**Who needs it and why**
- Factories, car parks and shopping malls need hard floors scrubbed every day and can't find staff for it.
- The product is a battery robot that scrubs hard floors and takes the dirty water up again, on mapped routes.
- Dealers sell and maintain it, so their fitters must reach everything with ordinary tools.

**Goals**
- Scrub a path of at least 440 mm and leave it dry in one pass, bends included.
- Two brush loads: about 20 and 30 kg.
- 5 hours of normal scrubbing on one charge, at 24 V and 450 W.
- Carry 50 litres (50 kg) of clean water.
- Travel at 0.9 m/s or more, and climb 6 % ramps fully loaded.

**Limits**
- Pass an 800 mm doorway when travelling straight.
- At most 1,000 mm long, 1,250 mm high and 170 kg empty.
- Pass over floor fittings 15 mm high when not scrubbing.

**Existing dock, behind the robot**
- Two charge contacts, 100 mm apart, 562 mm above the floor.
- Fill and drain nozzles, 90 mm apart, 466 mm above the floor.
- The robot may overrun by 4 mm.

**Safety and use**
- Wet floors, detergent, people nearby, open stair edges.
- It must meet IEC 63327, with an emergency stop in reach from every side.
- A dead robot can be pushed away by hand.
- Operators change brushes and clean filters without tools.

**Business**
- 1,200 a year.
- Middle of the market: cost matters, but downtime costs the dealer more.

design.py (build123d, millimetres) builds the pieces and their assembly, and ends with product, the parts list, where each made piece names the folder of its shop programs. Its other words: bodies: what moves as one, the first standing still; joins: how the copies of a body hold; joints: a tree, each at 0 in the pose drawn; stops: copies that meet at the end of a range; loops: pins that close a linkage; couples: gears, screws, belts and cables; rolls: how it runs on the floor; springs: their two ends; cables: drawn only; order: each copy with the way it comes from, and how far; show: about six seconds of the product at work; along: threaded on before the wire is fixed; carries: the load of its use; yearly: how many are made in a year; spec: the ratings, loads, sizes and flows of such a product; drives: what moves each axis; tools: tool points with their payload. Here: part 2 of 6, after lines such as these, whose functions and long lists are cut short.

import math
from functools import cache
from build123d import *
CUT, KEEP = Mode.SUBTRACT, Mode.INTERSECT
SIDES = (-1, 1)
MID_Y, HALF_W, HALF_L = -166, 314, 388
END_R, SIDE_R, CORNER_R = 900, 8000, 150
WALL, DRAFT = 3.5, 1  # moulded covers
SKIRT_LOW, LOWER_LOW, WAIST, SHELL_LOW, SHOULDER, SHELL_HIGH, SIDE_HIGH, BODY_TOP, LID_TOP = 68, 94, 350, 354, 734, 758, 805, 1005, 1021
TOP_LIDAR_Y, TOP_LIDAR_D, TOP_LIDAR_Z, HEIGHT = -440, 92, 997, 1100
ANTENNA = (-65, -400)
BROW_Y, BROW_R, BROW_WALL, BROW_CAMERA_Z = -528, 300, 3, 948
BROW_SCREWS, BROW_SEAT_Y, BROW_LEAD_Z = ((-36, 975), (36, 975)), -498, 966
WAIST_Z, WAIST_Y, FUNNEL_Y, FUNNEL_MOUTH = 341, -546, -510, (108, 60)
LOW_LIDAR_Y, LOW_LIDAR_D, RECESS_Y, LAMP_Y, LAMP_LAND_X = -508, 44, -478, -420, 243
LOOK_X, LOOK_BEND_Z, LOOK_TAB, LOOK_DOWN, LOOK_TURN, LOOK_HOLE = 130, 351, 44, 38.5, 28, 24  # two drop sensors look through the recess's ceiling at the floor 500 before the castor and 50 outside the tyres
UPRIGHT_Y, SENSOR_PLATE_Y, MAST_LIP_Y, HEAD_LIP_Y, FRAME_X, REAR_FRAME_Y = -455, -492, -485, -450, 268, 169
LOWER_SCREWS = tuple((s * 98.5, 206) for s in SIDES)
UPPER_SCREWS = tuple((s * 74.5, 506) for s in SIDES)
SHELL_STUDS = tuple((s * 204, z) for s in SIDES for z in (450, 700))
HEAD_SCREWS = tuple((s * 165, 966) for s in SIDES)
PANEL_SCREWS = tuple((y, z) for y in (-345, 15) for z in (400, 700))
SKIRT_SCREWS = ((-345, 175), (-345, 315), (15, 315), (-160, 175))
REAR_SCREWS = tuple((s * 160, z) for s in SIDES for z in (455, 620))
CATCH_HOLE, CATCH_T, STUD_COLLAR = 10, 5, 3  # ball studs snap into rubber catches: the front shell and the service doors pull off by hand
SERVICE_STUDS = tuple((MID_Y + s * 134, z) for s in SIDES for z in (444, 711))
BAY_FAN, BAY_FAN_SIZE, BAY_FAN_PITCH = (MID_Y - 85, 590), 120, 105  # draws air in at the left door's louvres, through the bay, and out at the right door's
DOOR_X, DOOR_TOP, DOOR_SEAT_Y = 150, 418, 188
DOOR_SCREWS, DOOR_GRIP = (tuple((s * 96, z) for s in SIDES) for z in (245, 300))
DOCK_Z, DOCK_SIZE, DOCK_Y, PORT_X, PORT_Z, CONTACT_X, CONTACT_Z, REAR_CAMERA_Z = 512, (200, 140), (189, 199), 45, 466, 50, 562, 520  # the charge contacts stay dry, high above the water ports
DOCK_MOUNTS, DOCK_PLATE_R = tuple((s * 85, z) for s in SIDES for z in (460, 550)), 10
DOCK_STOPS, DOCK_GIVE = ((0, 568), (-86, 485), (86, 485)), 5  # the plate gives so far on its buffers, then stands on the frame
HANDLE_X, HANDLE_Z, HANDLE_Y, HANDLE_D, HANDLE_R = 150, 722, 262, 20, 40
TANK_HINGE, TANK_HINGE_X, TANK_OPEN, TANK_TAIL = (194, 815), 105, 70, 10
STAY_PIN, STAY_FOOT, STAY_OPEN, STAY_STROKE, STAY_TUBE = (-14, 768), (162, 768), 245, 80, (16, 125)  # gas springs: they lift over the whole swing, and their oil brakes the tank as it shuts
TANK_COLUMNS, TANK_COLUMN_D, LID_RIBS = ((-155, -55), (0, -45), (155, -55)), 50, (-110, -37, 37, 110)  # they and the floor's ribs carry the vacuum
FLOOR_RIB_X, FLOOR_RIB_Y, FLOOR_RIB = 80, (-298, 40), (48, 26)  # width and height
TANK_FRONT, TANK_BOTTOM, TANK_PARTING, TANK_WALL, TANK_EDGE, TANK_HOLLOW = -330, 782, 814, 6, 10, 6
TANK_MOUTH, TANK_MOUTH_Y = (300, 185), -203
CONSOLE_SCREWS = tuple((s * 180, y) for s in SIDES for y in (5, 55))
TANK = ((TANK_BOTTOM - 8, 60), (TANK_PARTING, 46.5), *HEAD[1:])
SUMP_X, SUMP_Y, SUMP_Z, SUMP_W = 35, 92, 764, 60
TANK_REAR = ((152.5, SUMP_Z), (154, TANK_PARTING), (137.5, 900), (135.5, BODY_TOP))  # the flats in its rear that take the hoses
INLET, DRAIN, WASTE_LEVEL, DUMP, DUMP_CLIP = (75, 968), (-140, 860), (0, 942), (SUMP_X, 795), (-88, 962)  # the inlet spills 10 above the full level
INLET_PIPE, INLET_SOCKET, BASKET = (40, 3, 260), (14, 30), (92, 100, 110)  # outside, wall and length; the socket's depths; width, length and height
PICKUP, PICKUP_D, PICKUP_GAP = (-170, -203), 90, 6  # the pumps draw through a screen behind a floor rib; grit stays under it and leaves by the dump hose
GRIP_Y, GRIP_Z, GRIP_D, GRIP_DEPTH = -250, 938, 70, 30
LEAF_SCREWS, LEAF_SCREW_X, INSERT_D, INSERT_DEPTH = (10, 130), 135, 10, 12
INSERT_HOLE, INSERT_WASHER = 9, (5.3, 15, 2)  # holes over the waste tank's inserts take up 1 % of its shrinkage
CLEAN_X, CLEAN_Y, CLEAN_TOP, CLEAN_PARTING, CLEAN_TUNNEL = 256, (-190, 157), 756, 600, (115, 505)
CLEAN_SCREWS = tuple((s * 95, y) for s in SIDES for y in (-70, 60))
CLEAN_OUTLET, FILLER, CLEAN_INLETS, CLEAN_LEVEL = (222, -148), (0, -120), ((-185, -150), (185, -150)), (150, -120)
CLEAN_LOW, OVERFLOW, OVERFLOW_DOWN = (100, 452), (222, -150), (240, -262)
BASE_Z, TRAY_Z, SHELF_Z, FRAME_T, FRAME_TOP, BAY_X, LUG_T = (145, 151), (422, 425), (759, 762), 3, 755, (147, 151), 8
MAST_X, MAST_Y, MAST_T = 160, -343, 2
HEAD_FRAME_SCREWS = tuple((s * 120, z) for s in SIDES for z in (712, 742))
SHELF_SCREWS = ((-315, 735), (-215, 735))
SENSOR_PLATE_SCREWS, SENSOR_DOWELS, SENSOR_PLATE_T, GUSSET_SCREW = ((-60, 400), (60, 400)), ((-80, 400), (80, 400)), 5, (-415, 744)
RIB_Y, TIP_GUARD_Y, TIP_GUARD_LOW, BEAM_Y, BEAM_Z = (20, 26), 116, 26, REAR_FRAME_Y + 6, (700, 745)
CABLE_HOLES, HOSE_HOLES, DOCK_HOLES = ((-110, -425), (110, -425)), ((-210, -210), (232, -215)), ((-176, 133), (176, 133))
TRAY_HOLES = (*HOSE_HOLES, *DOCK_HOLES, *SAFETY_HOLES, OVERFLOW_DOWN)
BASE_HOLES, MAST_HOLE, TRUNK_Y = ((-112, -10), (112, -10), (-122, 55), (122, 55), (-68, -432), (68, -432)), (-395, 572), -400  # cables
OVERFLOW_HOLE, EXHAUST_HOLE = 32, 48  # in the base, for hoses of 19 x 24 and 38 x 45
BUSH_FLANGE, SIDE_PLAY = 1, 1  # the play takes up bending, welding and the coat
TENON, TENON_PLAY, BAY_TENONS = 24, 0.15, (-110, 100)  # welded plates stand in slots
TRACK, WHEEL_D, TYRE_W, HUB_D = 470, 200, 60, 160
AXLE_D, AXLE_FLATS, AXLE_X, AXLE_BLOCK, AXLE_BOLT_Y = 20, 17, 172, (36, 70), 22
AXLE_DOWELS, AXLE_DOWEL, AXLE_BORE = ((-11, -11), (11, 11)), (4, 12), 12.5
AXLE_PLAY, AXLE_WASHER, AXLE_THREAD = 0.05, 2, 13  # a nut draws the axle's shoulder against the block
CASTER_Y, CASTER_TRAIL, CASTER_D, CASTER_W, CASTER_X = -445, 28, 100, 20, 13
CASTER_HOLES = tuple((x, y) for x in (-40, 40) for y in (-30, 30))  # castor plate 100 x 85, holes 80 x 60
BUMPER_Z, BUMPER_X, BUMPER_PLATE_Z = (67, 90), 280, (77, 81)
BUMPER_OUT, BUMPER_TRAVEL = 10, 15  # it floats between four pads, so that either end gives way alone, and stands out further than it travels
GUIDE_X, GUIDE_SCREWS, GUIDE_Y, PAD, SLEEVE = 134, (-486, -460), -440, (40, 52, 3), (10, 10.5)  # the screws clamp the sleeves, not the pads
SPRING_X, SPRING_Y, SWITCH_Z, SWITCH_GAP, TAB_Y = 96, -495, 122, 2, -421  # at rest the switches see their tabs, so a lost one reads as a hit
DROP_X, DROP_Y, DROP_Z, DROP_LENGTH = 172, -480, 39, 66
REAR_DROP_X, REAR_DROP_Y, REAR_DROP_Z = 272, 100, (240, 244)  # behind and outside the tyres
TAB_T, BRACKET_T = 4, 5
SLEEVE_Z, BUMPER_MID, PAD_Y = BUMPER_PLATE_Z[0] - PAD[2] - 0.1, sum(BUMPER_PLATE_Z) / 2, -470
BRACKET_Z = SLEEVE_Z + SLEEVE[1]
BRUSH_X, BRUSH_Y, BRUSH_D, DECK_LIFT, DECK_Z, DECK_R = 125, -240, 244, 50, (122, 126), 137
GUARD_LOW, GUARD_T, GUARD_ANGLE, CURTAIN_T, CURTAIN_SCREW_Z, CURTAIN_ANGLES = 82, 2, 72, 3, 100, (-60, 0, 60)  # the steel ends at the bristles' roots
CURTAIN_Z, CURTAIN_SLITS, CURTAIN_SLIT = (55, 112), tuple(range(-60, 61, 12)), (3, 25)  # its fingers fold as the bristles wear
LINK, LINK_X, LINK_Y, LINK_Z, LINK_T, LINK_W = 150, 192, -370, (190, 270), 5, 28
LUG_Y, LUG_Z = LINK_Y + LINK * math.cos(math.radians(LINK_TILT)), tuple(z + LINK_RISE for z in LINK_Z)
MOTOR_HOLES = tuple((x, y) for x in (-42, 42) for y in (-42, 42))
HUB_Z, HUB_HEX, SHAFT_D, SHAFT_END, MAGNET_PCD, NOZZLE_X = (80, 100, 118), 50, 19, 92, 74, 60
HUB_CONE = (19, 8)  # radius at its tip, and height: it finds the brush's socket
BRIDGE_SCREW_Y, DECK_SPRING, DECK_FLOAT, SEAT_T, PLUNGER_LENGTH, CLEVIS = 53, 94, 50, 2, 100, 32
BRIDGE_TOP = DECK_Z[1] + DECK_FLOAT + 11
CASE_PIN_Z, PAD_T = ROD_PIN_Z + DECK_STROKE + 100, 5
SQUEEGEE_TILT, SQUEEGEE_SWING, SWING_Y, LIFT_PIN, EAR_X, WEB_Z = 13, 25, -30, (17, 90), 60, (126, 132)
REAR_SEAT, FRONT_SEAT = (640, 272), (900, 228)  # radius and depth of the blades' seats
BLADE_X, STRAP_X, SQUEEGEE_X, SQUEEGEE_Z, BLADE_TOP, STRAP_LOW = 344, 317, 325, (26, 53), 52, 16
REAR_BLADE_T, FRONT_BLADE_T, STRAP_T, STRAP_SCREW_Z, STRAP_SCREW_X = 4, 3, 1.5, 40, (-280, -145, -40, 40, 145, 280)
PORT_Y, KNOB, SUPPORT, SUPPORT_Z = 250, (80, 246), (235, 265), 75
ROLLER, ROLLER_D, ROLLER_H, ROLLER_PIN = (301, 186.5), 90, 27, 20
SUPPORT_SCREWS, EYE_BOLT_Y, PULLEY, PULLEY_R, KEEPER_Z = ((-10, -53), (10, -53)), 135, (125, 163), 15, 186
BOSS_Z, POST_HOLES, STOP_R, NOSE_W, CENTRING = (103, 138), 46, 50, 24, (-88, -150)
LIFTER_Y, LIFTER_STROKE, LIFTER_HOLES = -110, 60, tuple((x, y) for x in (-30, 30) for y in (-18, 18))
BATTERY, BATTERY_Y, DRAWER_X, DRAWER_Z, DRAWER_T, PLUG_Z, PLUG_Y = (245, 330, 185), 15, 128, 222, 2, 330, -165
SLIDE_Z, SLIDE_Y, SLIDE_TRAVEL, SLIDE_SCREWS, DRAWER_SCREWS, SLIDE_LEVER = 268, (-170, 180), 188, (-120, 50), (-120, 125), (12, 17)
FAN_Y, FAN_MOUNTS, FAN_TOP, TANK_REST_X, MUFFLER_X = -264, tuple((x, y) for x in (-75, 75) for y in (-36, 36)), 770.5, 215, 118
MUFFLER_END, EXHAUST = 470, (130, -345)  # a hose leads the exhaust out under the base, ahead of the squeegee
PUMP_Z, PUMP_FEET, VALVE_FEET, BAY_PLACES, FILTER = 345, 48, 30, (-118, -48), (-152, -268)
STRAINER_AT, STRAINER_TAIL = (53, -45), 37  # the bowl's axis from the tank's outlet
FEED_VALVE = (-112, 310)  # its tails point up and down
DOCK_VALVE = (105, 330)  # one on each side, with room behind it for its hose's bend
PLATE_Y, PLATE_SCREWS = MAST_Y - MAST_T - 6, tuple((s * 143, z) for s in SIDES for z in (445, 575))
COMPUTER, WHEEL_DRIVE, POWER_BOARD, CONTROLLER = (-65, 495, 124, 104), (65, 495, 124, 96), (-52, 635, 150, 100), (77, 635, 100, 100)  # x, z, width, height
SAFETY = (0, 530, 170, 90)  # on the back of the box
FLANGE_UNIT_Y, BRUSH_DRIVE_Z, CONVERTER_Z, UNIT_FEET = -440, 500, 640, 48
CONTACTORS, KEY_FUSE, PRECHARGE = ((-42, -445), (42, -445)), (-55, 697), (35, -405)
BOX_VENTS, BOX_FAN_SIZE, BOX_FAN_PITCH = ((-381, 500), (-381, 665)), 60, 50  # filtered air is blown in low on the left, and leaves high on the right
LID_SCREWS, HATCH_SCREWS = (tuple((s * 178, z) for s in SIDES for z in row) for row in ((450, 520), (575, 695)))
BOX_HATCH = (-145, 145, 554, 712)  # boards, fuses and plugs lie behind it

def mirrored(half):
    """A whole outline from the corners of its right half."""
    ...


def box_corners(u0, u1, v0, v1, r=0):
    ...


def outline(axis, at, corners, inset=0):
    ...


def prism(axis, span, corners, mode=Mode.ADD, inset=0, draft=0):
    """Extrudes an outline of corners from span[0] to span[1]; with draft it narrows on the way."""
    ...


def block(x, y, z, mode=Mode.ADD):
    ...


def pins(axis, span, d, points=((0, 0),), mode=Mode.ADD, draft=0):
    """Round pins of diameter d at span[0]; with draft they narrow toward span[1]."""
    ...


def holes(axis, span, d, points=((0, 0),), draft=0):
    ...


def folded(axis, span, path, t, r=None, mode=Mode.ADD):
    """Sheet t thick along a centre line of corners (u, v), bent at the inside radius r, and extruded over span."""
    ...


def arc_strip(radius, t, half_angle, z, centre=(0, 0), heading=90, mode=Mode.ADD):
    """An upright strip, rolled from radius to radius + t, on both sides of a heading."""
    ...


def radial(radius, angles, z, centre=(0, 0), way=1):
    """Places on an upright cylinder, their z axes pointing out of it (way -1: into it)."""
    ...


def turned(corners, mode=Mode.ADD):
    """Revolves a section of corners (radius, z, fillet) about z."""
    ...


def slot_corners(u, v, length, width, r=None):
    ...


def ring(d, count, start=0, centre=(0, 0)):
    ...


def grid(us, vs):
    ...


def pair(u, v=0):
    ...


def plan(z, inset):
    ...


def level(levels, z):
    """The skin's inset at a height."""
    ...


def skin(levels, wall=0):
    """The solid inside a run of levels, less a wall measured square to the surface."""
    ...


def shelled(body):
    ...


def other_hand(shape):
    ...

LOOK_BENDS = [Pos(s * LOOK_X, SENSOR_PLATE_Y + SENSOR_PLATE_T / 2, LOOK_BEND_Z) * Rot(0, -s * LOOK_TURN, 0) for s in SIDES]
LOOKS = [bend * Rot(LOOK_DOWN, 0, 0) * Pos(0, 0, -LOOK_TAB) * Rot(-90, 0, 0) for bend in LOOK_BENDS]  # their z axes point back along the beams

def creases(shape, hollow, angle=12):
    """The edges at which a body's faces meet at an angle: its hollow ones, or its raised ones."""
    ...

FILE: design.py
def tank_flat(x, z):
    """A place on the flats in the waste tank's rear; its z axis points out."""
    (y0, z0), (y1, z1) = next(flat for flat in zip(TANK_REAR, TANK_REAR[1:]) if z <= flat[1][1])
    return Location(Plane((x, y0 + (y1 - y0) * (z - z0) / (z1 - z0), z), x_dir=(-1, 0, 0), z_dir=(0, z1 - z0, y0 - y1)))


def tank_side(s):
    """The place of a grip in the waste tank's side; its z axis points out."""
    at = lambda y, z: Vector(s * (HALF_W - SIDE_R + math.sqrt((SIDE_R - level(TANK, z)) ** 2 - (y - MID_Y) ** 2)), y, z)
    along, up = at(GRIP_Y + s, GRIP_Z) - at(GRIP_Y - s, GRIP_Z), at(GRIP_Y, GRIP_Z + 1) - at(GRIP_Y, GRIP_Z)
    return Location(Plane(at(GRIP_Y, GRIP_Z), x_dir=along, z_dir=along.cross(up)))


def clean_front(x, z):
    """A place low on the clean tank's front; its z axis points out."""
    return Pos(x, CLEAN_Y[0] + (CLEAN_PARTING - z) * math.tan(math.radians(DRAFT)), z) * Rot(90 + DRAFT, 0, 0)


def insert_pockets(face, way, points, wall):
    """Blind pockets for threaded inserts: the wall closes over them."""
    r, depth = INSERT_D / 2 + wall, INSERT_DEPTH + wall
    with BuildPart() as pocket:
        turned(((0, 0), (r, 0), (r - depth * math.tan(math.radians(DRAFT)), way * depth, 0.85 * wall), (0, way * depth)))
    for x, y in points:
        add(pocket.part.moved(Pos(x, y, face)), mode=CUT)


LEAF_INSERTS = grid((-LEAF_SCREW_X, LEAF_SCREW_X), LEAF_SCREWS)
TANK_FITTINGS = ((INLET, 44), (DRAIN, 25), (WASTE_LEVEL, 16), (DUMP, 32))
FLOOR_FITTINGS = (((0, FAN_Y), 44), (PICKUP, 16))


@cache
def waste_tank(wall):
    (width, high), slope = FLOOR_RIB, 14
    with BuildPart() as body:
        add(skin(TANK, wall))
        block((-300, 300), (-400, 300), (700, TANK_BOTTOM + wall), CUT)
        prism("z", (SUMP_Z + wall, TANK_BOTTOM + 10), box_corners(SUMP_X - SUMP_W / 2, SUMP_X + SUMP_W / 2, SUMP_Y, 220, 20), inset=wall * math.tan(math.radians(22.5)), draft=-45)
        prism("x", (-300, 300), ((TANK_FRONT + 1.5, SUMP_Z), *TANK_REAR, (TANK_FRONT + 4, BODY_TOP), (TANK_FRONT, TANK_PARTING)), KEEP, wall)
        for end in (TANK_BOTTOM - 1, BODY_TOP + 1):  # hollow columns join floor and roof
            pins("z", (TANK_PARTING, end), TANK_COLUMN_D + 2 * wall, TANK_COLUMNS, CUT, -1.5)
        for s in SIDES:  # hollow ribs keep the floor down on the fan's gasket
            rib = box_corners(s * FLOOR_RIB_X - width / 2, s * FLOOR_RIB_X + width / 2, *FLOOR_RIB_Y, 19)
            prism("z", (TANK_BOTTOM, TANK_BOTTOM + high + wall), rib, CUT, -wall / math.cos(math.radians(slope)), slope)
        fillet(creases(body.part, True), TANK_HOLLOW + wall)
        fillet(creases(body.part, False), TANK_EDGE - wall)
        insert_pockets(BODY_TOP, -1, CONSOLE_SCREWS, wall)
        insert_pockets(TANK_BOTTOM, 1, LEAF_INSERTS, wall)
    return body.part


def make_waste_tank():
    with BuildPart() as tank:
        add(waste_tank(0))
        add(waste_tank(TANK_WALL), mode=CUT)
        prism("z", (BODY_TOP - 10, BODY_TOP + 1), slot_corners(0, TANK_MOUTH_Y, *TANK_MOUTH, 40), CUT)
        for place, d in FLOOR_FITTINGS:
            holes("z", (TANK_BOTTOM - 1, TANK_BOTTOM + 10), d, [place])
        for place, d in TANK_FITTINGS:
            with Locations(tank_flat(*place)):
                Cylinder(d / 2, 20, mode=CUT)
        with Locations(*map(tank_side, SIDES)):
            Cylinder(GRIP_D / 2, 20, mode=CUT)
    return tank.part


@cache
def clean_tank(wall):
    corners = ((CLEAN_X, CLEAN_Y[0], 30), (CLEAN_X, CLEAN_Y[1], 125), (-CLEAN_X, CLEAN_Y[1], 125), (-CLEAN_X, CLEAN_Y[0], 30))
    lean = lambda z: wall + abs(z - CLEAN_PARTING) * math.tan(math.radians(DRAFT))
    y, z = CLEAN_TUNNEL
    with BuildPart() as body:
        add(Solid.make_loft([outline("z", z, corners, lean(z)) for z in (TRAY_Z[1] + wall, CLEAN_PARTING, CLEAN_TOP - wall)], ruled=True))
        prism("x", (-300, 300), ((y - 3, 400), (y, z, 14), (220, z + 45), (220, 400)), CUT, -wall)  # leaves room for the dock's hoses
        prism("x", (-300, 300), ((90, CLEAN_TOP + 28), (200, CLEAN_TOP + 28), (200, CLEAN_TOP - 60)), CUT, -wall)  # and for the waste tank's hinges
        fillet(creases(body.part, False), TANK_EDGE - wall)
        insert_pockets(TRAY_Z[1], 1, CLEAN_SCREWS, wall)
    return body.part


def make_clean_tank():
    with BuildPart() as tank:
        add(clean_tank(0))
        add(clean_tank(TANK_WALL), mode=CUT)
        low, high = (TRAY_Z[1] - 1, TRAY_Z[1] + 10), (CLEAN_TOP - 10, CLEAN_TOP + 1)
        holes("z", low, 25, [CLEAN_OUTLET])
        holes("z", high, 70, [FILLER])
        holes("z", high, 16, [*CLEAN_INLETS, CLEAN_LEVEL])
        holes("z", high, 25, [OVERFLOW])
        with Locations(clean_front(*CLEAN_LOW)):
            Cylinder(8, 20, mode=CUT)
    return tank.part


STANDPIPE_H = 208  # so tall that the lid keeps the float cage on it


@cache
def standpipe(wall):
    with BuildPart() as body:
        if wall:
            pins("z", (-5, STANDPIPE_H + 1), 38, draft=0.6)
        else:
            turned(((0, -4), (35, -4), (34.9, 0), (21.9, 0), (20, STANDPIPE_H), (0, STANDPIPE_H)))
    return body.part


def make_standpipe():
    return shelled(standpipe)


@cache
def tank_grip(wall):
    """A cup that is spin welded into the waste tank's side: the fingers lift at its upper wall."""
    r = GRIP_D / 2
    with BuildPart() as body:
        if wall:
            turned(((0, 4), (r - 2.8, 4), (r - 3.8, 3 - GRIP_DEPTH, 3), (0, 3 - GRIP_DEPTH)))
        else:
            turned(((0, 2.5), (r + 7, 2.5), (r + 6.9, 0), (r, 0), (r - 0.8, -GRIP_DEPTH, 6), (0, -GRIP_DEPTH)))
    return body.part


@cache
def make_tank_grip():
    return shelled(tank_grip)


def make_inlet_pipe():
    """Leads the slurry forward under the roof, into the basket under the lid."""
    d, wall, length = INLET_PIPE
    with BuildPart() as pipe:
        pins("z", (0, length), d)
        holes("z", (0, length), d - 2 * wall)
    return pipe.part


FAN_GASKET = (40, 66, 12)


def make_fan_gasket():
    bore, d, t = FAN_GASKET
    with BuildPart() as gasket:
        pins("z", (0, t), d)
        holes("z", (0, t), bore)
    return gasket.part


# ======== Chassis and upper frame: holes of 4, 5, 6 and 8 are tapped, thin sheet has weld nuts ========

TOP_LIDAR_SCREWS = grid((-22, 22), (TOP_LIDAR_Y - 22, TOP_LIDAR_Y + 22))
FILTER_SCREWS = [(FILTER[0] + k * 30, FILTER[1]) for k in SIDES]
BOX_VENT_SCREWS = [[(y - k * BOX_FAN_PITCH / 2, z + k * BOX_FAN_PITCH / 2) for k in SIDES] for y, z in BOX_VENTS]
BAY_FAN_SCREWS = [(BAY_FAN[0] + i * BAY_FAN_PITCH / 2, BAY_FAN[1] + k * BAY_FAN_PITCH / 2) for i in SIDES for k in SIDES]
TANK_SWITCH = (150, FAN_Y - 40)
UNIT_SCREWS = [(FLANGE_UNIT_Y, z + k * UNIT_FEET) for z in (BRUSH_DRIVE_Z, CONVERTER_Z) for k in SIDES]


def shifted(points, u, v):
    return [(a + u, b + v) for a, b in points]


def mortise(x, y, w, l, z):
    """The slot for a tenon w x l."""
    prism("z", z, box_corners(x - w / 2, x + w / 2, y - l / 2, y + l / 2), CUT, -TENON_PLAY)


CONTACTOR_SCREWS = [p for at in CONTACTORS for p in shifted(pair(32), *at)]
FUSE_SCREWS, KEY_FUSE_SCREWS = shifted(pair(21), *PRECHARGE), shifted(pair(21), *KEY_FUSE)
DOWELS = [p for s in SIDES for p in shifted(AXLE_DOWELS, s * AXLE_X, 0)]


def make_base_plate():
    inner = FRAME_X - FRAME_T
    with BuildPart() as plate:
        prism("z", BASE_Z, mirrored(((222, -498, 10), (inner, -452, 10), (inner, -122, 3), (192, -122, 10), (192, 135, 10), (7, 135, 2), (7, 100, 4))))
        prism("z", BASE_Z, box_corners(-214, 214, -310, -175, 15), CUT)  # the deck's motors and lugs stand in this window
        for s in SIDES:
            prism("z", BASE_Z, box_corners(s * (LINK_X - 6), s * 214, LINK_Y + 36, -280, 6), CUT)  # the lower link dips into this notch
            mortise(s * (LINK_X - LUG_T / 2), LINK_Y, LUG_T, TENON, BASE_Z)
            mortise(s * GUIDE_X, GUIDE_Y + BRACKET_T / 2, 2 * TENON, BRACKET_T, BASE_Z)
            for y in BAY_TENONS:
                mortise(s * sum(BAY_X) / 2, y, BAY_X[1] - BAY_X[0], TENON, BASE_Z)
        holes("z", BASE_Z, AXLE_DOWEL[0], DOWELS)
        holes("z", BASE_Z, EXHAUST_HOLE, [EXHAUST])
        holes("z", BASE_Z, OVERFLOW_HOLE, [OVERFLOW_DOWN])
        holes("z", BASE_Z, 14, CLEAN_SCREWS)  # for the driver
        holes("z", BASE_Z, 9, [*shifted(CASTER_HOLES, 0, CASTER_Y), *grid((-AXLE_X, AXLE_X), (-AXLE_BOLT_Y, AXLE_BOLT_Y))])
        holes("z", BASE_Z, 6, ring(POST_HOLES, 4, 45, (0, SWING_Y)))
        holes("z", BASE_Z, 16.3, [(0, SWING_Y)])
        holes("z", BASE_Z, 5, [*shifted(LIFTER_HOLES, 0, LIFTER_Y), (0, CENTRING[1])])
        holes("z", BASE_Z, 26, BASE_HOLES)
    return plate.part


def make_axle_rib():
    with BuildPart() as rib:
        prism("y", RIB_Y, box_corners(-BAY_X[0], BAY_X[0], BASE_Z[1], DRAWER_Z - 3))
        holes("y", RIB_Y, 34, [(0, PULLEY[1] + PULLEY_R)])  # rod of the squeegee's lift
    return rib.part


@cache
def make_tip_guard():
    """Stands behind a drive wheel, and catches the robot when the battery is drawn out on a slope."""
    with BuildPart() as leg:
        prism("y", (-LUG_T / 2, LUG_T / 2), ((125, BASE_Z[0]), (190, BASE_Z[0]), (232, 70, 20), (232, TIP_GUARD_LOW, 10), (208, TIP_GUARD_LOW, 10), (208, 55, 20), (125, BASE_Z[0] - 6)))
    return leg.part


@cache
def make_stop_lug():
    with BuildPart() as lug:
        prism("x", (-LUG_T / 2, LUG_T / 2), mirrored(((15, WEB_Z[0] - 12, 8), (15, BASE_Z[0]))))
        holes("x", (-LUG_T, LUG_T), 6, [(0, sum(WEB_Z) / 2)])
    return lug.part


@cache
def make_side_frame():
    t = (0, FRAME_T)
    with BuildPart() as frame:
        prism("x", t, ((-388, BASE_Z[0], 3), (-128, BASE_Z[0], 3), (-68, 228, 40), (84, 228, 10), (84, FRAME_TOP - 10, 5), (40, FRAME_TOP, 5), (-388, FRAME_TOP, 10)))
        for window in ((-322, -190, 172, 400), (-160, -12, 262, 408), (-322, -180, 455, 700), (-150, -12, 455, 700)):
            prism("x", t, box_corners(*window, 20), CUT)
        holes("x", t, 5.5, PANEL_SCREWS + SKIRT_SCREWS + SHELF_SCREWS)
        holes("x", t, CATCH_HOLE, SERVICE_STUDS)
        holes("x", t, 18, [*grid((LINK_Y,), LINK_Z), (SLIDE_SCREWS[1], SLIDE_Z), *(screws[0] for screws in BOX_VENT_SCREWS)])  # for the driver
    return frame.part


def make_vent_plate():
    """Spans the right side frame's window, and carries the bay's fan."""
    t = (FRAME_X - 2 * FRAME_T, FRAME_X - FRAME_T)
    with BuildPart() as plate:
        prism("x", t, slot_corners(*BAY_FAN, 160, BAY_FAN_SIZE + 6, 5))
        holes("x", t, BAY_FAN_SIZE - 4, [BAY_FAN])
        holes("x", t, 4, BAY_FAN_SCREWS)
    return plate.part


@cache
def make_sensor_lug():
    """Straddles a side frame's rear edge, and carries a drop sensor."""
    x, edge, slot = REAR_DROP_X - FRAME_X + FRAME_T / 2, 84, FRAME_T / 2 + TENON_PLAY
    with BuildPart() as lug:
        prism("z", (-TAB_T / 2, TAB_T / 2), ((slot, edge), (slot, edge - 16), (10, edge - 16, 2), (x + 13, REAR_DROP_Y + 13, 11), (-10, REAR_DROP_Y + 13, 8), (-10, edge - 16, 2), (-slot, edge - 16), (-slot, edge)))
        holes("z", (-TAB_T, TAB_T), 12.5, [(x, REAR_DROP_Y)])
    return lug.part


@cache
def make_bay_wall():
    t = (0, BAY_X[1] - BAY_X[0])
    with BuildPart() as wall:
        prism("x", t, ((-170, BASE_Z[1]), (133, BASE_Z[1]), (166, 205, 10), (166, TRAY_Z[0]), (-170, TRAY_Z[0])))
        for y in BAY_TENONS:
            block(t, (y - TENON / 2, y + TENON / 2), (BASE_Z[0] + 1, BASE_Z[1]))
        for window in ((-140, -50, 168, 215), (45, 115, 168, 215), (-5, 78, 300, 395)):
            prism("x", t, box_corners(*window, 15), CUT)
        holes("x", t, 4.5, grid(SLIDE_SCREWS, (SLIDE_Z,)))
        holes("x", t, 4, [*grid(BAY_PLACES, (PUMP_Z - PUMP_FEET, PUMP_Z + PUMP_FEET)), *shifted(grid((0,), (-VALVE_FEET, VALVE_FEET)), *DOCK_VALVE), *shifted(pair(VALVE_FEET), *FEED_VALVE)])
    return wall.part


def make_plug_bridge():
    t = (PLUG_Y - 3, PLUG_Y)
    with BuildPart() as bridge:
        block((-BAY_X[0], BAY_X[0]), t, (PLUG_Z - 30, PLUG_Z + 30))
        prism("y", t, slot_corners(0, PLUG_Z, 62, 28, 3), CUT)
        holes("y", t, 5.5, pair(42, PLUG_Z))
    return bridge.part


def make_tank_tray():
    low, high = TRAY_Z
    inner, lip = FRAME_X - FRAME_T, SENSOR_PLATE_Y + SENSOR_PLATE_T
    with BuildPart() as tray:
        prism("z", TRAY_Z, mirrored(((95, lip + 10), (99, lip + 10), (99, lip + 1, 2), (222, lip + 1, 5), (inner, -440, 5), (inner, 88), (183, REAR_FRAME_Y + 1, 5))))
        folded("x", (-95, 95), ((lip + 12, high - 1.5), (lip + 1.5, high - 1.5), (lip + 1.5, 388)), 3)
        prism("z", TRAY_Z, box_corners(-75, 75, -135, 85, 25), CUT)
        prism("z", TRAY_Z, box_corners(-28, 28, BRUSH_Y - 68, BRUSH_Y + 28, 15), CUT)  # the deck's actuator
        prism("z", TRAY_Z, box_corners(CLEAN_OUTLET[0] - 23, CLEAN_OUTLET[0] + 23, CLEAN_OUTLET[1] - 26, CLEAN_OUTLET[1] + STRAINER_AT[0] + 24, 12), CUT)  # passes the strainer
        holes("y", (lip, lip + 3), 5.5, SENSOR_PLATE_SCREWS)
        holes("y", (lip, lip + 3), AXLE_DOWEL[0], SENSOR_DOWELS)
        holes("z", TRAY_Z, 7, CLEAN_SCREWS)
        holes("z", TRAY_Z, 5.5, CONTACTOR_SCREWS + FUSE_SCREWS)
        holes("z", TRAY_Z, 46, CABLE_HOLES)
        holes("z", TRAY_Z, 50, [(MUFFLER_X + 1, FAN_Y - 9)])
        holes("z", TRAY_Z, 36, TRAY_HOLES)
    return tray.part


def make_actuator_pad():
    """A gantry on the tray, from which the deck's actuator hangs."""
    low = CASE_PIN_Z + CLEVIS
    with BuildPart() as pad:
        folded("y", (-28, 28), mirrored(((70, TRAY_Z[1]), (70, low + PAD_T / 2))), PAD_T)
        holes("z", (low, low + PAD_T), 9)
    return pad.part


def make_electronics_mast():
    """A hat section: with the tray and the lid it is the splash-proof box of the electronics."""
    web, lip, side = (MAST_Y - MAST_T, MAST_Y), (MAST_LIP_Y, MAST_LIP_Y + MAST_T), MAST_X - MAST_T / 2
    with BuildPart() as mast:
        folded("z", (TRAY_Z[1], FRAME_TOP), mirrored(((218, lip[0] + 1), (side, lip[0] + 1), (side, MAST_Y - 1))), MAST_T)
        block((-300, 300), (-500, lip[1] + 8), (725, 800), CUT)
        holes("y", lip, CATCH_HOLE, SHELL_STUDS)
        holes("y", lip, 4.5, LID_SCREWS + HATCH_SCREWS)
        for s, vent, screws in zip(SIDES, BOX_VENTS, BOX_VENT_SCREWS):
            holes("x", (0, s * MAST_X), BOX_FAN_SIZE - 4, [vent])
            holes("x", (0, s * MAST_X), 4.5, screws)
        holes("y", web, 5.5, HEAD_FRAME_SCREWS + PLATE_SCREWS)
        holes("y", web, 4.5, SAFETY_SCREWS)
        holes("x", (-MAST_X, MAST_X), 4.5, UNIT_SCREWS)
        holes("x", (-MAST_X, MAST_X), 5.5, [GUSSET_SCREW])
        holes("x", (-MAST_X, MAST_X), 26, [MAST_HOLE])
    return mast.part


def make_electronics_plate():
    t = (PLATE_Y, MAST_Y - MAST_T)
    with BuildPart() as plate:
        prism("y", t, box_corners(-152, 152, 432, 706, 5))
        holes("y", t, 5.5, PLATE_SCREWS)
        holes("y", t, 5, KEY_FUSE_SCREWS)
        holes("y", t, 4, unit_screws(COMPUTER) + unit_screws(WHEEL_DRIVE) + SAFETY_SCREWS)
        holes("y", t, 4.2, board_screws(POWER_BOARD) + board_screws(CONTROLLER))  # clinch standoffs
    return plate.part


def unit_screws(unit):
    x, z, w, h = unit
    return [(x + (-k if x > 0 else k) * (w / 2 - 8), z + k * (h / 2 + 4)) for k in SIDES]


SAFETY_SCREWS = [(-x, z) for x, z in unit_screws(SAFETY)]


def board_screws(board):
    x, z, w, h = board
    return [(x + i * (w / 2 - 5), z + k * (h / 2 - 5)) for i in (SIDES if w <= h else (-1, 0, 1)) for k in SIDES]


def make_electronics_lid():
    t, face, top = 1.5, MAST_LIP_Y - 0.75, 727.75
    with BuildPart() as lid:
        folded("x", (-157, 157), ((face, TRAY_Z[1] + 1), (face, top), (MAST_Y - 9, top)), t)
        prism("y", (MAST_LIP_Y - t, MAST_LIP_Y), box_corners(-188, 188, TRAY_Z[1] + 1, 720, 4))
        holes("y", (MAST_LIP_Y - t, MAST_LIP_Y), 4.5, LID_SCREWS + HATCH_SCREWS)
        holes("z", (top - 1, top + 1), 36, [(0, TRUNK_Y)])
        block((-8, 8), (TRUNK_Y, MAST_Y), (top - 1, top + 1), CUT)  # the lid draws off the head's leads
        prism("y", (MAST_LIP_Y - t, MAST_LIP_Y), box_corners(*BOX_HATCH, 10), CUT)
    return lid.part


def make_electronics_hatch():
    t = (MAST_LIP_Y - 3, MAST_LIP_Y - 1.5)
    with BuildPart() as hatch:
        prism("y", t, box_corners(-188, 188, BOX_HATCH[2] - 8, BOX_HATCH[3] + 8, 4))
        holes("y", t, 4.5, HATCH_SCREWS)
    return hatch.part


def make_head_frame():
    web, top, lip = MAST_Y + 1, TOP_LIDAR_Z - 1, HEAD_LIP_Y + 1
    with BuildPart() as frame:
        folded("x", (-182, 182), ((web, 700), (web, top), (lip, top), (lip, 952)), 2)
        block((-60, 60), (lip - 2, lip + 8), (940, 1000), CUT)
        prism("z", (top - 1, top + 1), ((-56, lip + 9), (-56, -472, 10), (56, -472, 10), (56, lip + 9)))  # seat of the lidar
        prism("y", (web - 1, web + 1), mirrored(((182, 770), (256, 770, 10), (240, 980, 10), (182, 980))))
        holes("y", (web - 1, web + 1), 5.5, HEAD_FRAME_SCREWS)
        holes("y", (lip - 1, lip + 1), 5.3, HEAD_SCREWS)
        holes("y", (web - 1, web + 1), 14, HEAD_SCREWS)  # for the driver
        holes("z", (top - 1, top + 1), 5.5, TOP_LIDAR_SCREWS)
        holes("z", (top - 1, top + 1), 20, [(0, TOP_LIDAR_Y), ANTENNA])
    return frame.part


@cache
def make_head_gusset():
    top, low = TOP_LIDAR_Z - 2, GUSSET_SCREW[1] - 11
    with BuildPart() as gusset:
        prism("x", (0, MAST_T), ((MAST_Y, FRAME_TOP + 3), (MAST_Y, top - 7), (MAST_Y - 7, top), (HEAD_LIP_Y + 10, top), (GUSSET_SCREW[0] - 17, low, 5), (MAST_Y - 9, low, 5), (MAST_Y - 9, FRAME_TOP + 3, 3)))
        holes("x", (0, MAST_T), 5.5, [GUSSET_SCREW])
    return gusset.part

def make_fan_shelf():
    side, top, (y0, y1) = FRAME_X - FRAME_T - 1.5, SHELF_Z[1] - 1.5, (-325, -202)
    with BuildPart() as shelf:
        folded("y", (y0, y1), ((-side, 722), (-side, top), (side, top), (side, 722)), 3)
        for reach, edge, way in ((245, y0, -1), (168, y1, 1)):  # stiffening lips
            folded("x", (-reach, reach), ((FAN_Y, top), (edge + 6.5 * way, top), (edge + 6.5 * way, 745)), 3)
        holes("x", (-FRAME_X, FRAME_X), 5.5, SHELF_SCREWS)
        holes("z", SHELF_Z, 76, [(0, FAN_Y)])
        holes("z", SHELF_Z, 6.6, [*shifted(FAN_MOUNTS, 0, FAN_Y), *pair(TANK_REST_X, FAN_Y)])
        holes("z", SHELF_Z, 12.5, [TANK_SWITCH])
        holes("z", SHELF_Z, 5.5, FILTER_SCREWS)
        for x, _ in CLEAN_INLETS:
            prism("z", SHELF_Z, slot_corners(x, -200, 24, 64), CUT)  # hoses
        prism("z", SHELF_Z, slot_corners(OVERFLOW[0], -200, 26, 90), CUT)
    return shelf.part


def make_rear_frame():
    side, t = FRAME_X - FRAME_T - 1.5, (REAR_FRAME_Y - 3, REAR_FRAME_Y)
    with BuildPart() as frame:
        folded("z", (TRAY_Z[1], BEAM_Z[1]), mirrored(((side, 48), (side, 84), (180, REAR_FRAME_Y - 1.5))), 3)
        prism("y", t, slot_corners(0, PORT_Z + 6, 142, 56, 8), CUT)
        prism("y", t, box_corners(-88, 88, 590, 715, 20), CUT)
        for s in SIDES:  # the charge contacts' studs stay 12 clear of the steel, however far the dock plate gives
            prism("y", t, slot_corners(s * CONTACT_X, CONTACT_Z - 10, 32, 56, 10), CUT)
        holes("y", t, 5.5, REAR_SCREWS)
        holes("y", t, 6.6, DOCK_MOUNTS)
        holes("y", t, 9, pair(HANDLE_X, HANDLE_Z))
    return frame.part


def make_rear_beam():
    with BuildPart() as beam:
        prism("y", (REAR_FRAME_Y, BEAM_Y), box_corners(-164, 164, *BEAM_Z, 8))
        holes("y", (REAR_FRAME_Y, BEAM_Y), 9, pair(HANDLE_X, HANDLE_Z))
    return beam.part


def polar(r, angle, centre):
    return centre[0] + r * math.cos(math.radians(angle)), centre[1] + r * math.sin(math.radians(angle))


def on_tail(along, across, turn=0):
    """A point of the tail by which a tank leaf meets its stop."""
    return polar(across, TANK_TAIL - turn + 90, polar(along, TANK_TAIL - turn, TANK_HINGE))


TANK_STOP = on_tail(34, -12, TANK_OPEN)


@cache
def make_hinge_lug():
    (y, z), t, (low, high), gap = TANK_HINGE, (0, LUG_T), BEAM_Z, REAR_FRAME_Y - 3.3
    with BuildPart() as lug:  # straddles the rear frame and its beam
        prism("x", t, ((BEAM_Y, low), (181, low, 3), (181, 754, 10), (y + 19, TANK_STOP[1] - 8, 10), (y + 13, z + 13, 12), (y - 13, z + 13, 12), (y - 13, z - 20, 20),
                       (STAY_FOOT[0] - 10, STAY_FOOT[1] + 7, 10), (STAY_FOOT[0] - 10, STAY_FOOT[1] - 8, 10), (159, STAY_FOOT[1] - 18, 10), (159, low, 3), (gap, low), (gap, high), (BEAM_Y, high)))
        holes("x", t, 6, [TANK_HINGE, TANK_STOP, STAY_FOOT])
    return lug.part


LEAF_X = TANK_HINGE_X + BUSH_FLANGE + SIDE_PLAY
STAY_SHUT = math.dist(STAY_PIN, STAY_FOOT)  # open, the tank meets its stops 4 before the springs run out


@cache
def make_stay_lug():
    with BuildPart() as lug:
        prism("x", (0, LUG_T), box_corners(-12, 12, -8, 8, 3))
        holes("x", (0, LUG_T), 6)
    return lug.part


@cache
def make_right_tank_leaf():
    (y, z), ear, nose = TANK_HINGE, (LEAF_X, LEAF_X + 4), STAY_PIN[0] - 16
    with BuildPart() as leaf:
        folded("y", (nose, 150), ((LEAF_SCREW_X + 13, TANK_BOTTOM - 2), (LEAF_X + 2, TANK_BOTTOM - 2), (LEAF_X + 2, 770)), 4)
        prism("x", ear, ((nose, 759, 4), (125, 759, 20), (152, 747.5, 20), (172, 747.5, 15), (188, 765, 20), (191, z - 18, 15), (*on_tail(13, -8), 5), (*on_tail(41, -8), 3), (*on_tail(41, 4), 5),
                         (y - 14, z + 16, 14), (161, 786, 10), (157, 772, 3), (nose, 772)))
        holes("x", ear, 10, [TANK_HINGE])
        holes("z", (TANK_BOTTOM - 4, TANK_BOTTOM), INSERT_HOLE, grid((LEAF_SCREW_X,), LEAF_SCREWS))
    return leaf.part


def make_left_tank_leaf():
    return other_hand(make_right_tank_leaf())


LOW_LIDAR_Z = 232


def make_front_upright():
    t, top = (UPRIGHT_Y, UPRIGHT_Y + 3), LOW_LIDAR_Z + 1.5
    with BuildPart() as upright:
        folded("x", (-24, 24), ((UPRIGHT_Y + 1.5, BASE_Z[1]), (UPRIGHT_Y + 1.5, top), (LOW_LIDAR_Y - 22, top)), 3)
        prism("y", t, mirrored(((114, BASE_Z[1]), (114, 222, 8))))
        holes("y", t, 5.5, LOWER_SCREWS)
        holes("z", (top - 2, top + 2), 3.4, pair(15, LOW_LIDAR_Y))
    return upright.part


def make_sensor_plate():
    t = (SENSOR_PLATE_Y, SENSOR_PLATE_Y + SENSOR_PLATE_T)
    with BuildPart() as tab:  # of a drop sensor
        folded("x", (-15, 15), ((0, 50), (0, 0), polar(LOOK_TAB + 16, LOOK_DOWN - 90, (0, 0))), SENSOR_PLATE_T)
    with BuildPart() as plate:
        prism("y", t, mirrored(((32, 318, 6), (66, 366, 8), (120, 366), (120, 538, 22))))
        with Locations(*LOOK_BENDS):
            add(tab.part)
        with Locations(*LOOKS):
            Cylinder(6.25, 2 * SENSOR_PLATE_T, mode=CUT)
        holes("y", t, 5, UPPER_SCREWS)
        holes("y", t, 5.5, SENSOR_PLATE_SCREWS)
        holes("y", t, AXLE_DOWEL[0], SENSOR_DOWELS)
        holes("y", t, 3.4, pair(14, WAIST_Z))
        holes("y", t, 15, [(0, WAIST_Z)])
    return plate.part


def make_camera_plate():
    t = (BROW_SEAT_Y - 2, BROW_SEAT_Y)
    with BuildPart() as plate:
        prism("y", t, box_corners(-45, 45, 940, 984, 4))
        holes("y", t, 5.3, BROW_SCREWS)
        holes("y", t, 3.4, pair(25, BROW_CAMERA_Z))
        holes("y", t, 12, [(0, BROW_LEAD_Z)])
        block((-3, 3), t, (BROW_LEAD_Z, 990), CUT)  # the lead is laid in from above
    return plate.part


def make_drawer():
    side, floor, (y0, y1) = DRAWER_X - DRAWER_T / 2, DRAWER_Z + DRAWER_T / 2, (BATTERY_Y - (BATTERY[1] + DRAWER_T) / 2, DOOR_SEAT_Y - 1)  # the pads press the pack against the front lip
    with BuildPart() as drawer:
        folded("y", (y0 + 6, y1 - 6), ((-side, 288), (-side, floor), (side, floor), (side, 288)), DRAWER_T)
        folded("x", (-121, 121), ((y0, 250), (y0, floor), (y1, floor), (y1, 315)), DRAWER_T)
        prism("z", (DRAWER_Z, DRAWER_Z + DRAWER_T), box_corners(-80, 80, -100, 130, 25), CUT)
        holes("x", (-DRAWER_X, DRAWER_X), 4.5, grid(DRAWER_SCREWS, (SLIDE_Z,)))
        holes("y", (y1 - 1, y1 + 1), 5.5, DOOR_SCREWS + DOOR_GRIP)
    return drawer.part


DOCK_PLATE_HOLES = {"buffers": (6.6, DOCK_MOUNTS), "stops": (5, DOCK_STOPS), "charge contacts": (8.5, pair(CONTACT_X, CONTACT_Z)), "water ports": (16.5, pair(PORT_X, PORT_Z)),
                    "camera lead": (15, [(0, REAR_CAMERA_Z)]), "camera screws": (3.4, pair(14, REAR_CAMERA_Z))}


def make_dock_plate():
    with BuildPart() as plate:
        prism("y", DOCK_Y, slot_corners(0, DOCK_Z, *DOCK_SIZE, DOCK_PLATE_R))
        for d, places in DOCK_PLATE_HOLES.values():
            holes("y", DOCK_Y, d, places)
    return plate.part


DOCK_CONTACT = ((0, -27), (3.3, -27), (4, -26.3), (4, 0), (12, 0), (12, 5), (11, 6), (0, 6))  # stud M8
WATER_PORT = ((4.5, -38), (5.5, -38), (6.5, -33), (6.5, -21), (7, -21), (8, -20), (8, 0), (17, 0), (17, 15.5), (16.5, 16), (14, 16), (7, 6), (4.5, 4))  # neck M16 x 1.5; the seal of the dock's nozzle seats in the cone
PORT_BARB = (5.8, 7, -31, -22)  # the hose is clamped in this groove


@cache
def make_dock_contact():
    with BuildPart() as contact:
        turned(DOCK_CONTACT)
    return contact.part


@cache
def make_water_port():
    with BuildPart() as port:
        turned(WATER_PORT)
        turned(box_corners(*PORT_BARB), CUT)
    return port.part


def make_handle():
    with BuildPart() as handle:
        with BuildLine() as path:
            FilletPolyline(*((x, y, 0) for x, y in ((-HANDLE_X, BEAM_Y), (-HANDLE_X, HANDLE_Y), (HANDLE_X, HANDLE_Y), (HANDLE_X, BEAM_Y))), radius=HANDLE_R)
        with BuildSketch(Plane((-HANDLE_X, BEAM_Y, 0), z_dir=(0, 1, 0))):
            Circle(HANDLE_D / 2)
        sweep(path=path.line)
        holes("y", (BEAM_Y, BEAM_Y + 20), 8, pair(HANDLE_X))
    return handle.part


# ======== Running gear and bumper ========

AXLE_Z = WHEEL_D / 2
AXLE_BLOCK_LOW = AXLE_Z - AXLE_FLATS / 2 - AXLE_PLAY  # the cap is screwed down on the block, not on the axle


@cache
def make_axle_block():
    w, l = AXLE_BLOCK
    with BuildPart() as clamp:
        prism("z", (AXLE_BLOCK_LOW, BASE_Z[0]), slot_corners(0, 0, w, l, 4))
        block((-w, w), (-AXLE_D / 2 - 0.03, AXLE_D / 2 + 0.03), (0, AXLE_Z + AXLE_FLATS / 2), CUT)  # the axle's flats lie on this floor and on the cap: they carry the weight and the motor's torque
        holes("z", (0, BASE_Z[0]), 9, [(0, s * AXLE_BOLT_Y) for s in SIDES])
        holes("z", (BASE_Z[0] - 10, BASE_Z[0]), AXLE_DOWEL[0], AXLE_DOWELS)
    return clamp.part


@cache
def make_axle_cap():
    with BuildPart() as cap:
        prism("z", (-LUG_T, 0), slot_corners(0, 0, *AXLE_BLOCK, 4))
        holes("z", (-LUG_T, 0), 9, [(0, s * AXLE_BOLT_Y) for s in SIDES])
    return cap.part


def make_bumper_plate():
    (low, high), (ahead, behind), r = BUMPER_PLATE_Z, GUIDE_SCREWS, SLEEVE[0] / 2
    with BuildPart() as plate:
        for inset, mode in ((6, Mode.ADD), (28, CUT)):
            extrude(Face(plan(low, inset)).moved(Pos(0, -BUMPER_OUT)), amount=high - low, dir=(0, 0, 1), mode=mode)
        block((-BUMPER_X + 18, BUMPER_X - 18), (-600, -462 - BUMPER_OUT), (0, 200), KEEP)
        for s in SIDES:
            folded("x", (s * GUIDE_X - PAD[0] / 2, s * GUIDE_X + PAD[0] / 2), ((-534, BUMPER_MID), (TAB_Y + TAB_T / 2, BUMPER_MID), (TAB_Y + TAB_T / 2, SWITCH_Z + 12)), TAB_T)
            slot = mirrored(((r + 0.5, ahead - r - BUMPER_TRAVEL, 2), (r + 0.5, ahead + 2), (r + 2.5, ahead + 5), (r + 2.5, behind + r, 2)))  # wide at the rear sleeve, so that the bar can skew
            prism("z", (low, high), [(s * GUIDE_X + c[0], *c[1:]) for c in slot], CUT)
            seat = mirrored(((12, -540), (12, SPRING_Y, 2), (5.2, SPRING_Y), (5.2, SPRING_Y + 10, 3)))  # a tooth holds the spring
            prism("z", (low, high), [(s * SPRING_X + c[0], *c[1:]) for c in seat])
    return plate.part


@cache
def make_right_bumper_bracket():
    t, middle, foot = (GUIDE_Y, GUIDE_Y + BRACKET_T), GUIDE_Y + BRACKET_T / 2, (BRACKET_Z, BRACKET_Z + BRACKET_T)
    inner, top = GUIDE_X - PAD[0] / 2, BASE_Z[0]
    with BuildPart() as bracket:
        folded("x", (inner, DROP_X + 18), ((middle, top), (middle, sum(foot) / 2), (PAD_Y - PAD[1] / 2, sum(foot) / 2)), BRACKET_T)
        prism("y", t, ((inner, top), (SPRING_X - 12, top), (SPRING_X - 12, BUMPER_MID - 11, 6), (SPRING_X + 12, BUMPER_MID - 11, 6), (SPRING_X + 12, 100), (inner, 100)))  # seat of the spring
        block((GUIDE_X - TENON, GUIDE_X + TENON), t, (top, BASE_Z[1] - 1))
        holes("y", t, 8, [(SPRING_X, BUMPER_MID)])
        holes("y", t, 12.5, [(GUIDE_X, SWITCH_Z)])
        holes("z", foot, 6, grid((GUIDE_X,), GUIDE_SCREWS))
        holes("z", foot, 12.5, [(DROP_X, DROP_Y)])
    return bracket.part


def make_left_bumper_bracket():
    return other_hand(make_right_bumper_bracket())


@cache
def make_bumper_pad():
    w, l, t = PAD
    with BuildPart() as pad:
        prism("z", (0, t), slot_corners(0, PAD_Y, w, l, 4))
        holes("z", (0, t), SLEEVE[0] + 0.2, grid((0,), GUIDE_SCREWS))
    return pad.part


def coil(outer, wire, length):
    with BuildPart() as spring:
        pins("z", (0, length), outer)
        holes("z", (0, length), outer - 2 * wire)
    return spring.part


BUMPER_COIL, DECK_COIL = (14, 1.2, GUIDE_Y - SPRING_Y), (31, 3, DECK_SPRING)  # outside, wire, fitted length


@cache
def make_bumper_spring():
    return coil(*BUMPER_COIL)


def make_deck_spring():
    return coil(*DECK_COIL)


# ======== Brush deck ========

def make_deck_plate():
    with BuildPart() as plate:
        with BuildSketch(Plane.XY.offset(DECK_Z[0])) as shape:
            with Locations(*pair(BRUSH_X)):
                Circle(DECK_R)
            fillet([v for v in shape.vertices() if abs(v.X) < 1], 40)
        extrude(amount=DECK_Z[1] - DECK_Z[0])
        holes("z", DECK_Z, 50.4, pair(BRUSH_X))
        holes("z", DECK_Z, 6.6, [*shifted(MOTOR_HOLES, -BRUSH_X, 0), *shifted(MOTOR_HOLES, BRUSH_X, 0)])
        holes("z", DECK_Z, 6.6, grid((0,), (-BRIDGE_SCREW_Y, BRIDGE_SCREW_Y)))
        holes("z", DECK_Z, 12.5, pair(NOZZLE_X))
        for s in SIDES:
            mortise(s * (LINK_X - LUG_T / 2), LUG_Y - BRUSH_Y, LUG_T, TENON, DECK_Z)
    return plate.part


@cache
def make_splash_guard():
    with BuildPart() as guard:
        arc_strip(DECK_R, GUARD_T, GUARD_ANGLE, (GUARD_LOW, DECK_Z[1]), heading=0)
        with Locations(*radial(DECK_R, CURTAIN_ANGLES, CURTAIN_SCREW_Z)):
            Cylinder(2.25, 10, mode=CUT)
    return guard.part


@cache
def make_splash_curtain():
    with BuildPart() as curtain:
        arc_strip(DECK_R - CURTAIN_T, CURTAIN_T, GUARD_ANGLE, CURTAIN_Z, heading=0)
        for place in radial(DECK_R - 2 * CURTAIN_T, CURTAIN_SLITS, CURTAIN_Z[0]):
            with BuildSketch(Plane(place.position, x_dir=(0, 0, 1), z_dir=Plane(place).z_dir)):
                SlotOverall(2 * CURTAIN_SLIT[1], CURTAIN_SLIT[0])
            extrude(amount=3 * CURTAIN_T, mode=CUT)
        with Locations(*radial(DECK_R, CURTAIN_ANGLES, CURTAIN_SCREW_Z)):
            Cylinder(2.25, 10, mode=CUT)
    return curtain.part


def lug(foot, half_foot, eyes, half_top=16, tenon=0):
    """An upright plate with tapped eyes for shoulder screws."""
    with BuildPart() as plate:
        prism("x", (-LUG_T / 2, LUG_T / 2), mirrored(((half_foot, foot), (half_top, max(eyes) + 16, 12))))
        if tenon:
            block((-LUG_T / 2, LUG_T / 2), (-TENON / 2, TENON / 2), (foot - tenon, foot))
        holes("x", (-LUG_T, LUG_T), 6, grid((0,), eyes))
    return plate.part


@cache
def make_link_post():
    return lug(BASE_Z[1], 26, LINK_Z, tenon=5)


@cache
def make_deck_lug():
    return lug(DECK_Z[1], 26, LUG_Z, tenon=3)


def make_pulley_lug():
    return lug(BASE_Z[1], 15, (PULLEY[1], KEEPER_Z), 14)


@cache
def make_lift_link():
    arm = LINK_X + BUSH_FLANGE + SIDE_PLAY + LINK_T / 2
    with BuildPart() as link:
        folded("z", (-LINK_W / 2, LINK_W / 2), ((-arm, LINK + 15), (-arm, -38), (arm, -38), (arm, LINK + 15)), LINK_T)
        prism("x", (-250, 250), ((-60, -LINK_W / 2), (LINK + 15, -LINK_W / 2, 12), (LINK + 15, LINK_W / 2, 12), (-60, LINK_W / 2)), KEEP)
        holes("x", (-250, 250), 10, [(0, 0), (LINK, 0)])
    return link.part


def make_spring_bridge():
    foot, top = DECK_Z[1] + 1.5, BRIDGE_TOP - 1.5
    with BuildPart() as bridge:
        folded("x", (-20, 20), mirrored(((BRIDGE_SCREW_Y + 10, foot), (BRIDGE_SCREW_Y - 20, foot), (BRIDGE_SCREW_Y - 20, top))), 3, 4)
        holes("z", (top - 2, top + 2), 12)
        holes("z", (foot - 2, foot + 2), 6.6, grid((0,), (-BRIDGE_SCREW_Y, BRIDGE_SCREW_Y)))
    return bridge.part


HUB_BORE, MAGNET_SEAT = SHAFT_D / 2 + 0.02, 12.2
BRUSH_HUB = ((16, HUB_Z[0]), (HUB_CONE[0], HUB_Z[0]), (29.5, HUB_Z[0] + HUB_CONE[1]), (29.5, HUB_Z[1]), (45, HUB_Z[1]), (45, HUB_Z[2] - 1), (44, HUB_Z[2]), (HUB_BORE + 0.5, HUB_Z[2]), (HUB_BORE, HUB_Z[2] - 0.5), (HUB_BORE, SHAFT_END - 0.5), (16, SHAFT_END - 0.5))


@cache
def make_brush_hub():
    with BuildPart() as hub:
        turned(BRUSH_HUB)
        with BuildSketch(Plane.XY.offset(HUB_Z[0])):
            Circle(40)
            RegularPolygon(HUB_HEX / 2, 6, major_radius=False, mode=CUT)
        extrude(amount=HUB_Z[1] - HUB_Z[0], mode=CUT)
        block((0, SHAFT_D / 2 + 2.8), (-3, 3), (HUB_Z[0], HUB_Z[2]), CUT)  # keyway to DIN 6885
        holes("z", (HUB_Z[1], HUB_Z[1] + 4), MAGNET_SEAT, ring(MAGNET_PCD, 3, 30))
        holes("z", (HUB_Z[1], HUB_Z[1] + 14), 3, ring(MAGNET_PCD, 3, 30))
    return hub.part


# ======== Squeegee ========

def seat_centre(seat):
    return 0, seat[1] - seat[0]


def seat_angle(seat, x):
    return math.degrees(math.asin(x / seat[0]))


def strap_screws(seat, radius, way):
    return radial(radius, [90 - seat_angle(seat, x) for x in STRAP_SCREW_X], STRAP_SCREW_Z, seat_centre(seat), way)


def support_screws():
    return [p for s in SIDES for p in shifted(SUPPORT_SCREWS, s * SUPPORT[0], SUPPORT[1])]


def make_squeegee_body():
    low, high = SQUEEGEE_Z
    with BuildPart() as body:
        with BuildSketch(Plane.XY.offset(low)):
            with Locations((0, 200)):
                Rectangle(2 * SQUEEGEE_X, 200)
            with Locations(seat_centre(REAR_SEAT)):
                Circle(REAR_SEAT[0], mode=KEEP)
            with Locations(seat_centre(FRONT_SEAT)):
                Circle(FRONT_SEAT[0], mode=CUT)
        extrude(amount=high - low)
        holes("z", SQUEEGEE_Z, 34, [(0, PORT_Y)])
        holes("z", SQUEEGEE_Z, 8, pair(*KNOB))
        holes("z", SQUEEGEE_Z, 6, [*pair(*ROLLER), *support_screws()])
        with Locations(*strap_screws(REAR_SEAT, REAR_SEAT[0], 1), *strap_screws(FRONT_SEAT, FRONT_SEAT[0], -1)):
            Cylinder(2.5, 24, mode=CUT)
    return body.part


def on_seat(seat, inset, t, half_width, low, d=5.5):
    """A strip that lies on a blade's seat, with the holes of its screws."""
    arc_strip(seat[0] + inset, t, seat_angle(seat, half_width), (low, BLADE_TOP), seat_centre(seat))
    with Locations(*strap_screws(seat, seat[0], 1)):
        Cylinder(d / 2, 20, mode=CUT)


def make_rear_blade():
    with BuildPart() as blade:
        on_seat(REAR_SEAT, 0, REAR_BLADE_T, BLADE_X - 2, 0)
    return blade.part


NOTCH_X = (-290, -210, -130, -45, 45, 130, 210, 290)


def make_front_blade():
    with BuildPart() as blade:
        on_seat(FRONT_SEAT, -FRONT_BLADE_T, FRONT_BLADE_T, BLADE_X - 2, 0)
        with Locations(*radial(FRONT_SEAT[0], [90 - seat_angle(FRONT_SEAT, x) for x in NOTCH_X], 0, seat_centre(FRONT_SEAT))):
            Cylinder(5, 20, mode=CUT)  # notches let the water in
    return blade.part


def make_rear_strap():
    with BuildPart() as strap:
        on_seat(REAR_SEAT, REAR_BLADE_T, STRAP_T, STRAP_X, STRAP_LOW)
    return strap.part


def make_front_strap():
    with BuildPart() as strap:
        on_seat(FRONT_SEAT, -FRONT_BLADE_T - STRAP_T, STRAP_T, STRAP_X, STRAP_LOW)
    return strap.part


SPIGOT = ((14.5, -15), (16.5, -15), (17.04, -13.5), (17.04, 0), (19, 0), (19, 30), (18, 32), (14.5, 32))  # knurled seat; for a 38 mm hose cuff


def make_suction_spigot():
    with BuildPart() as spigot:
        turned(SPIGOT)
    return spigot.part


@cache
def end_roller(wall):
    r, top, seat = ROLLER_D / 2, ROLLER_H, ROLLER_PIN - 0.2
    with BuildPart() as body:
        if wall:
            turned(((7.5, -1), (r + 5, -1), (r + 5, top - 17), (r - 3, top - 17), (r - 3.3, top - WALL), (11.3, top - WALL), (11.1, seat - 3.3), (7.8, seat - 3.3)))
        else:
            turned(((4.15, 0.1), (r, 0.1), (r - 0.4, top, 3), (33, top), (32.5, top - 0.7), (32, top), (8, top), (7.7, seat), (4.35, seat)))
    return body.part


@cache
def make_end_roller():
    return shelled(end_roller)
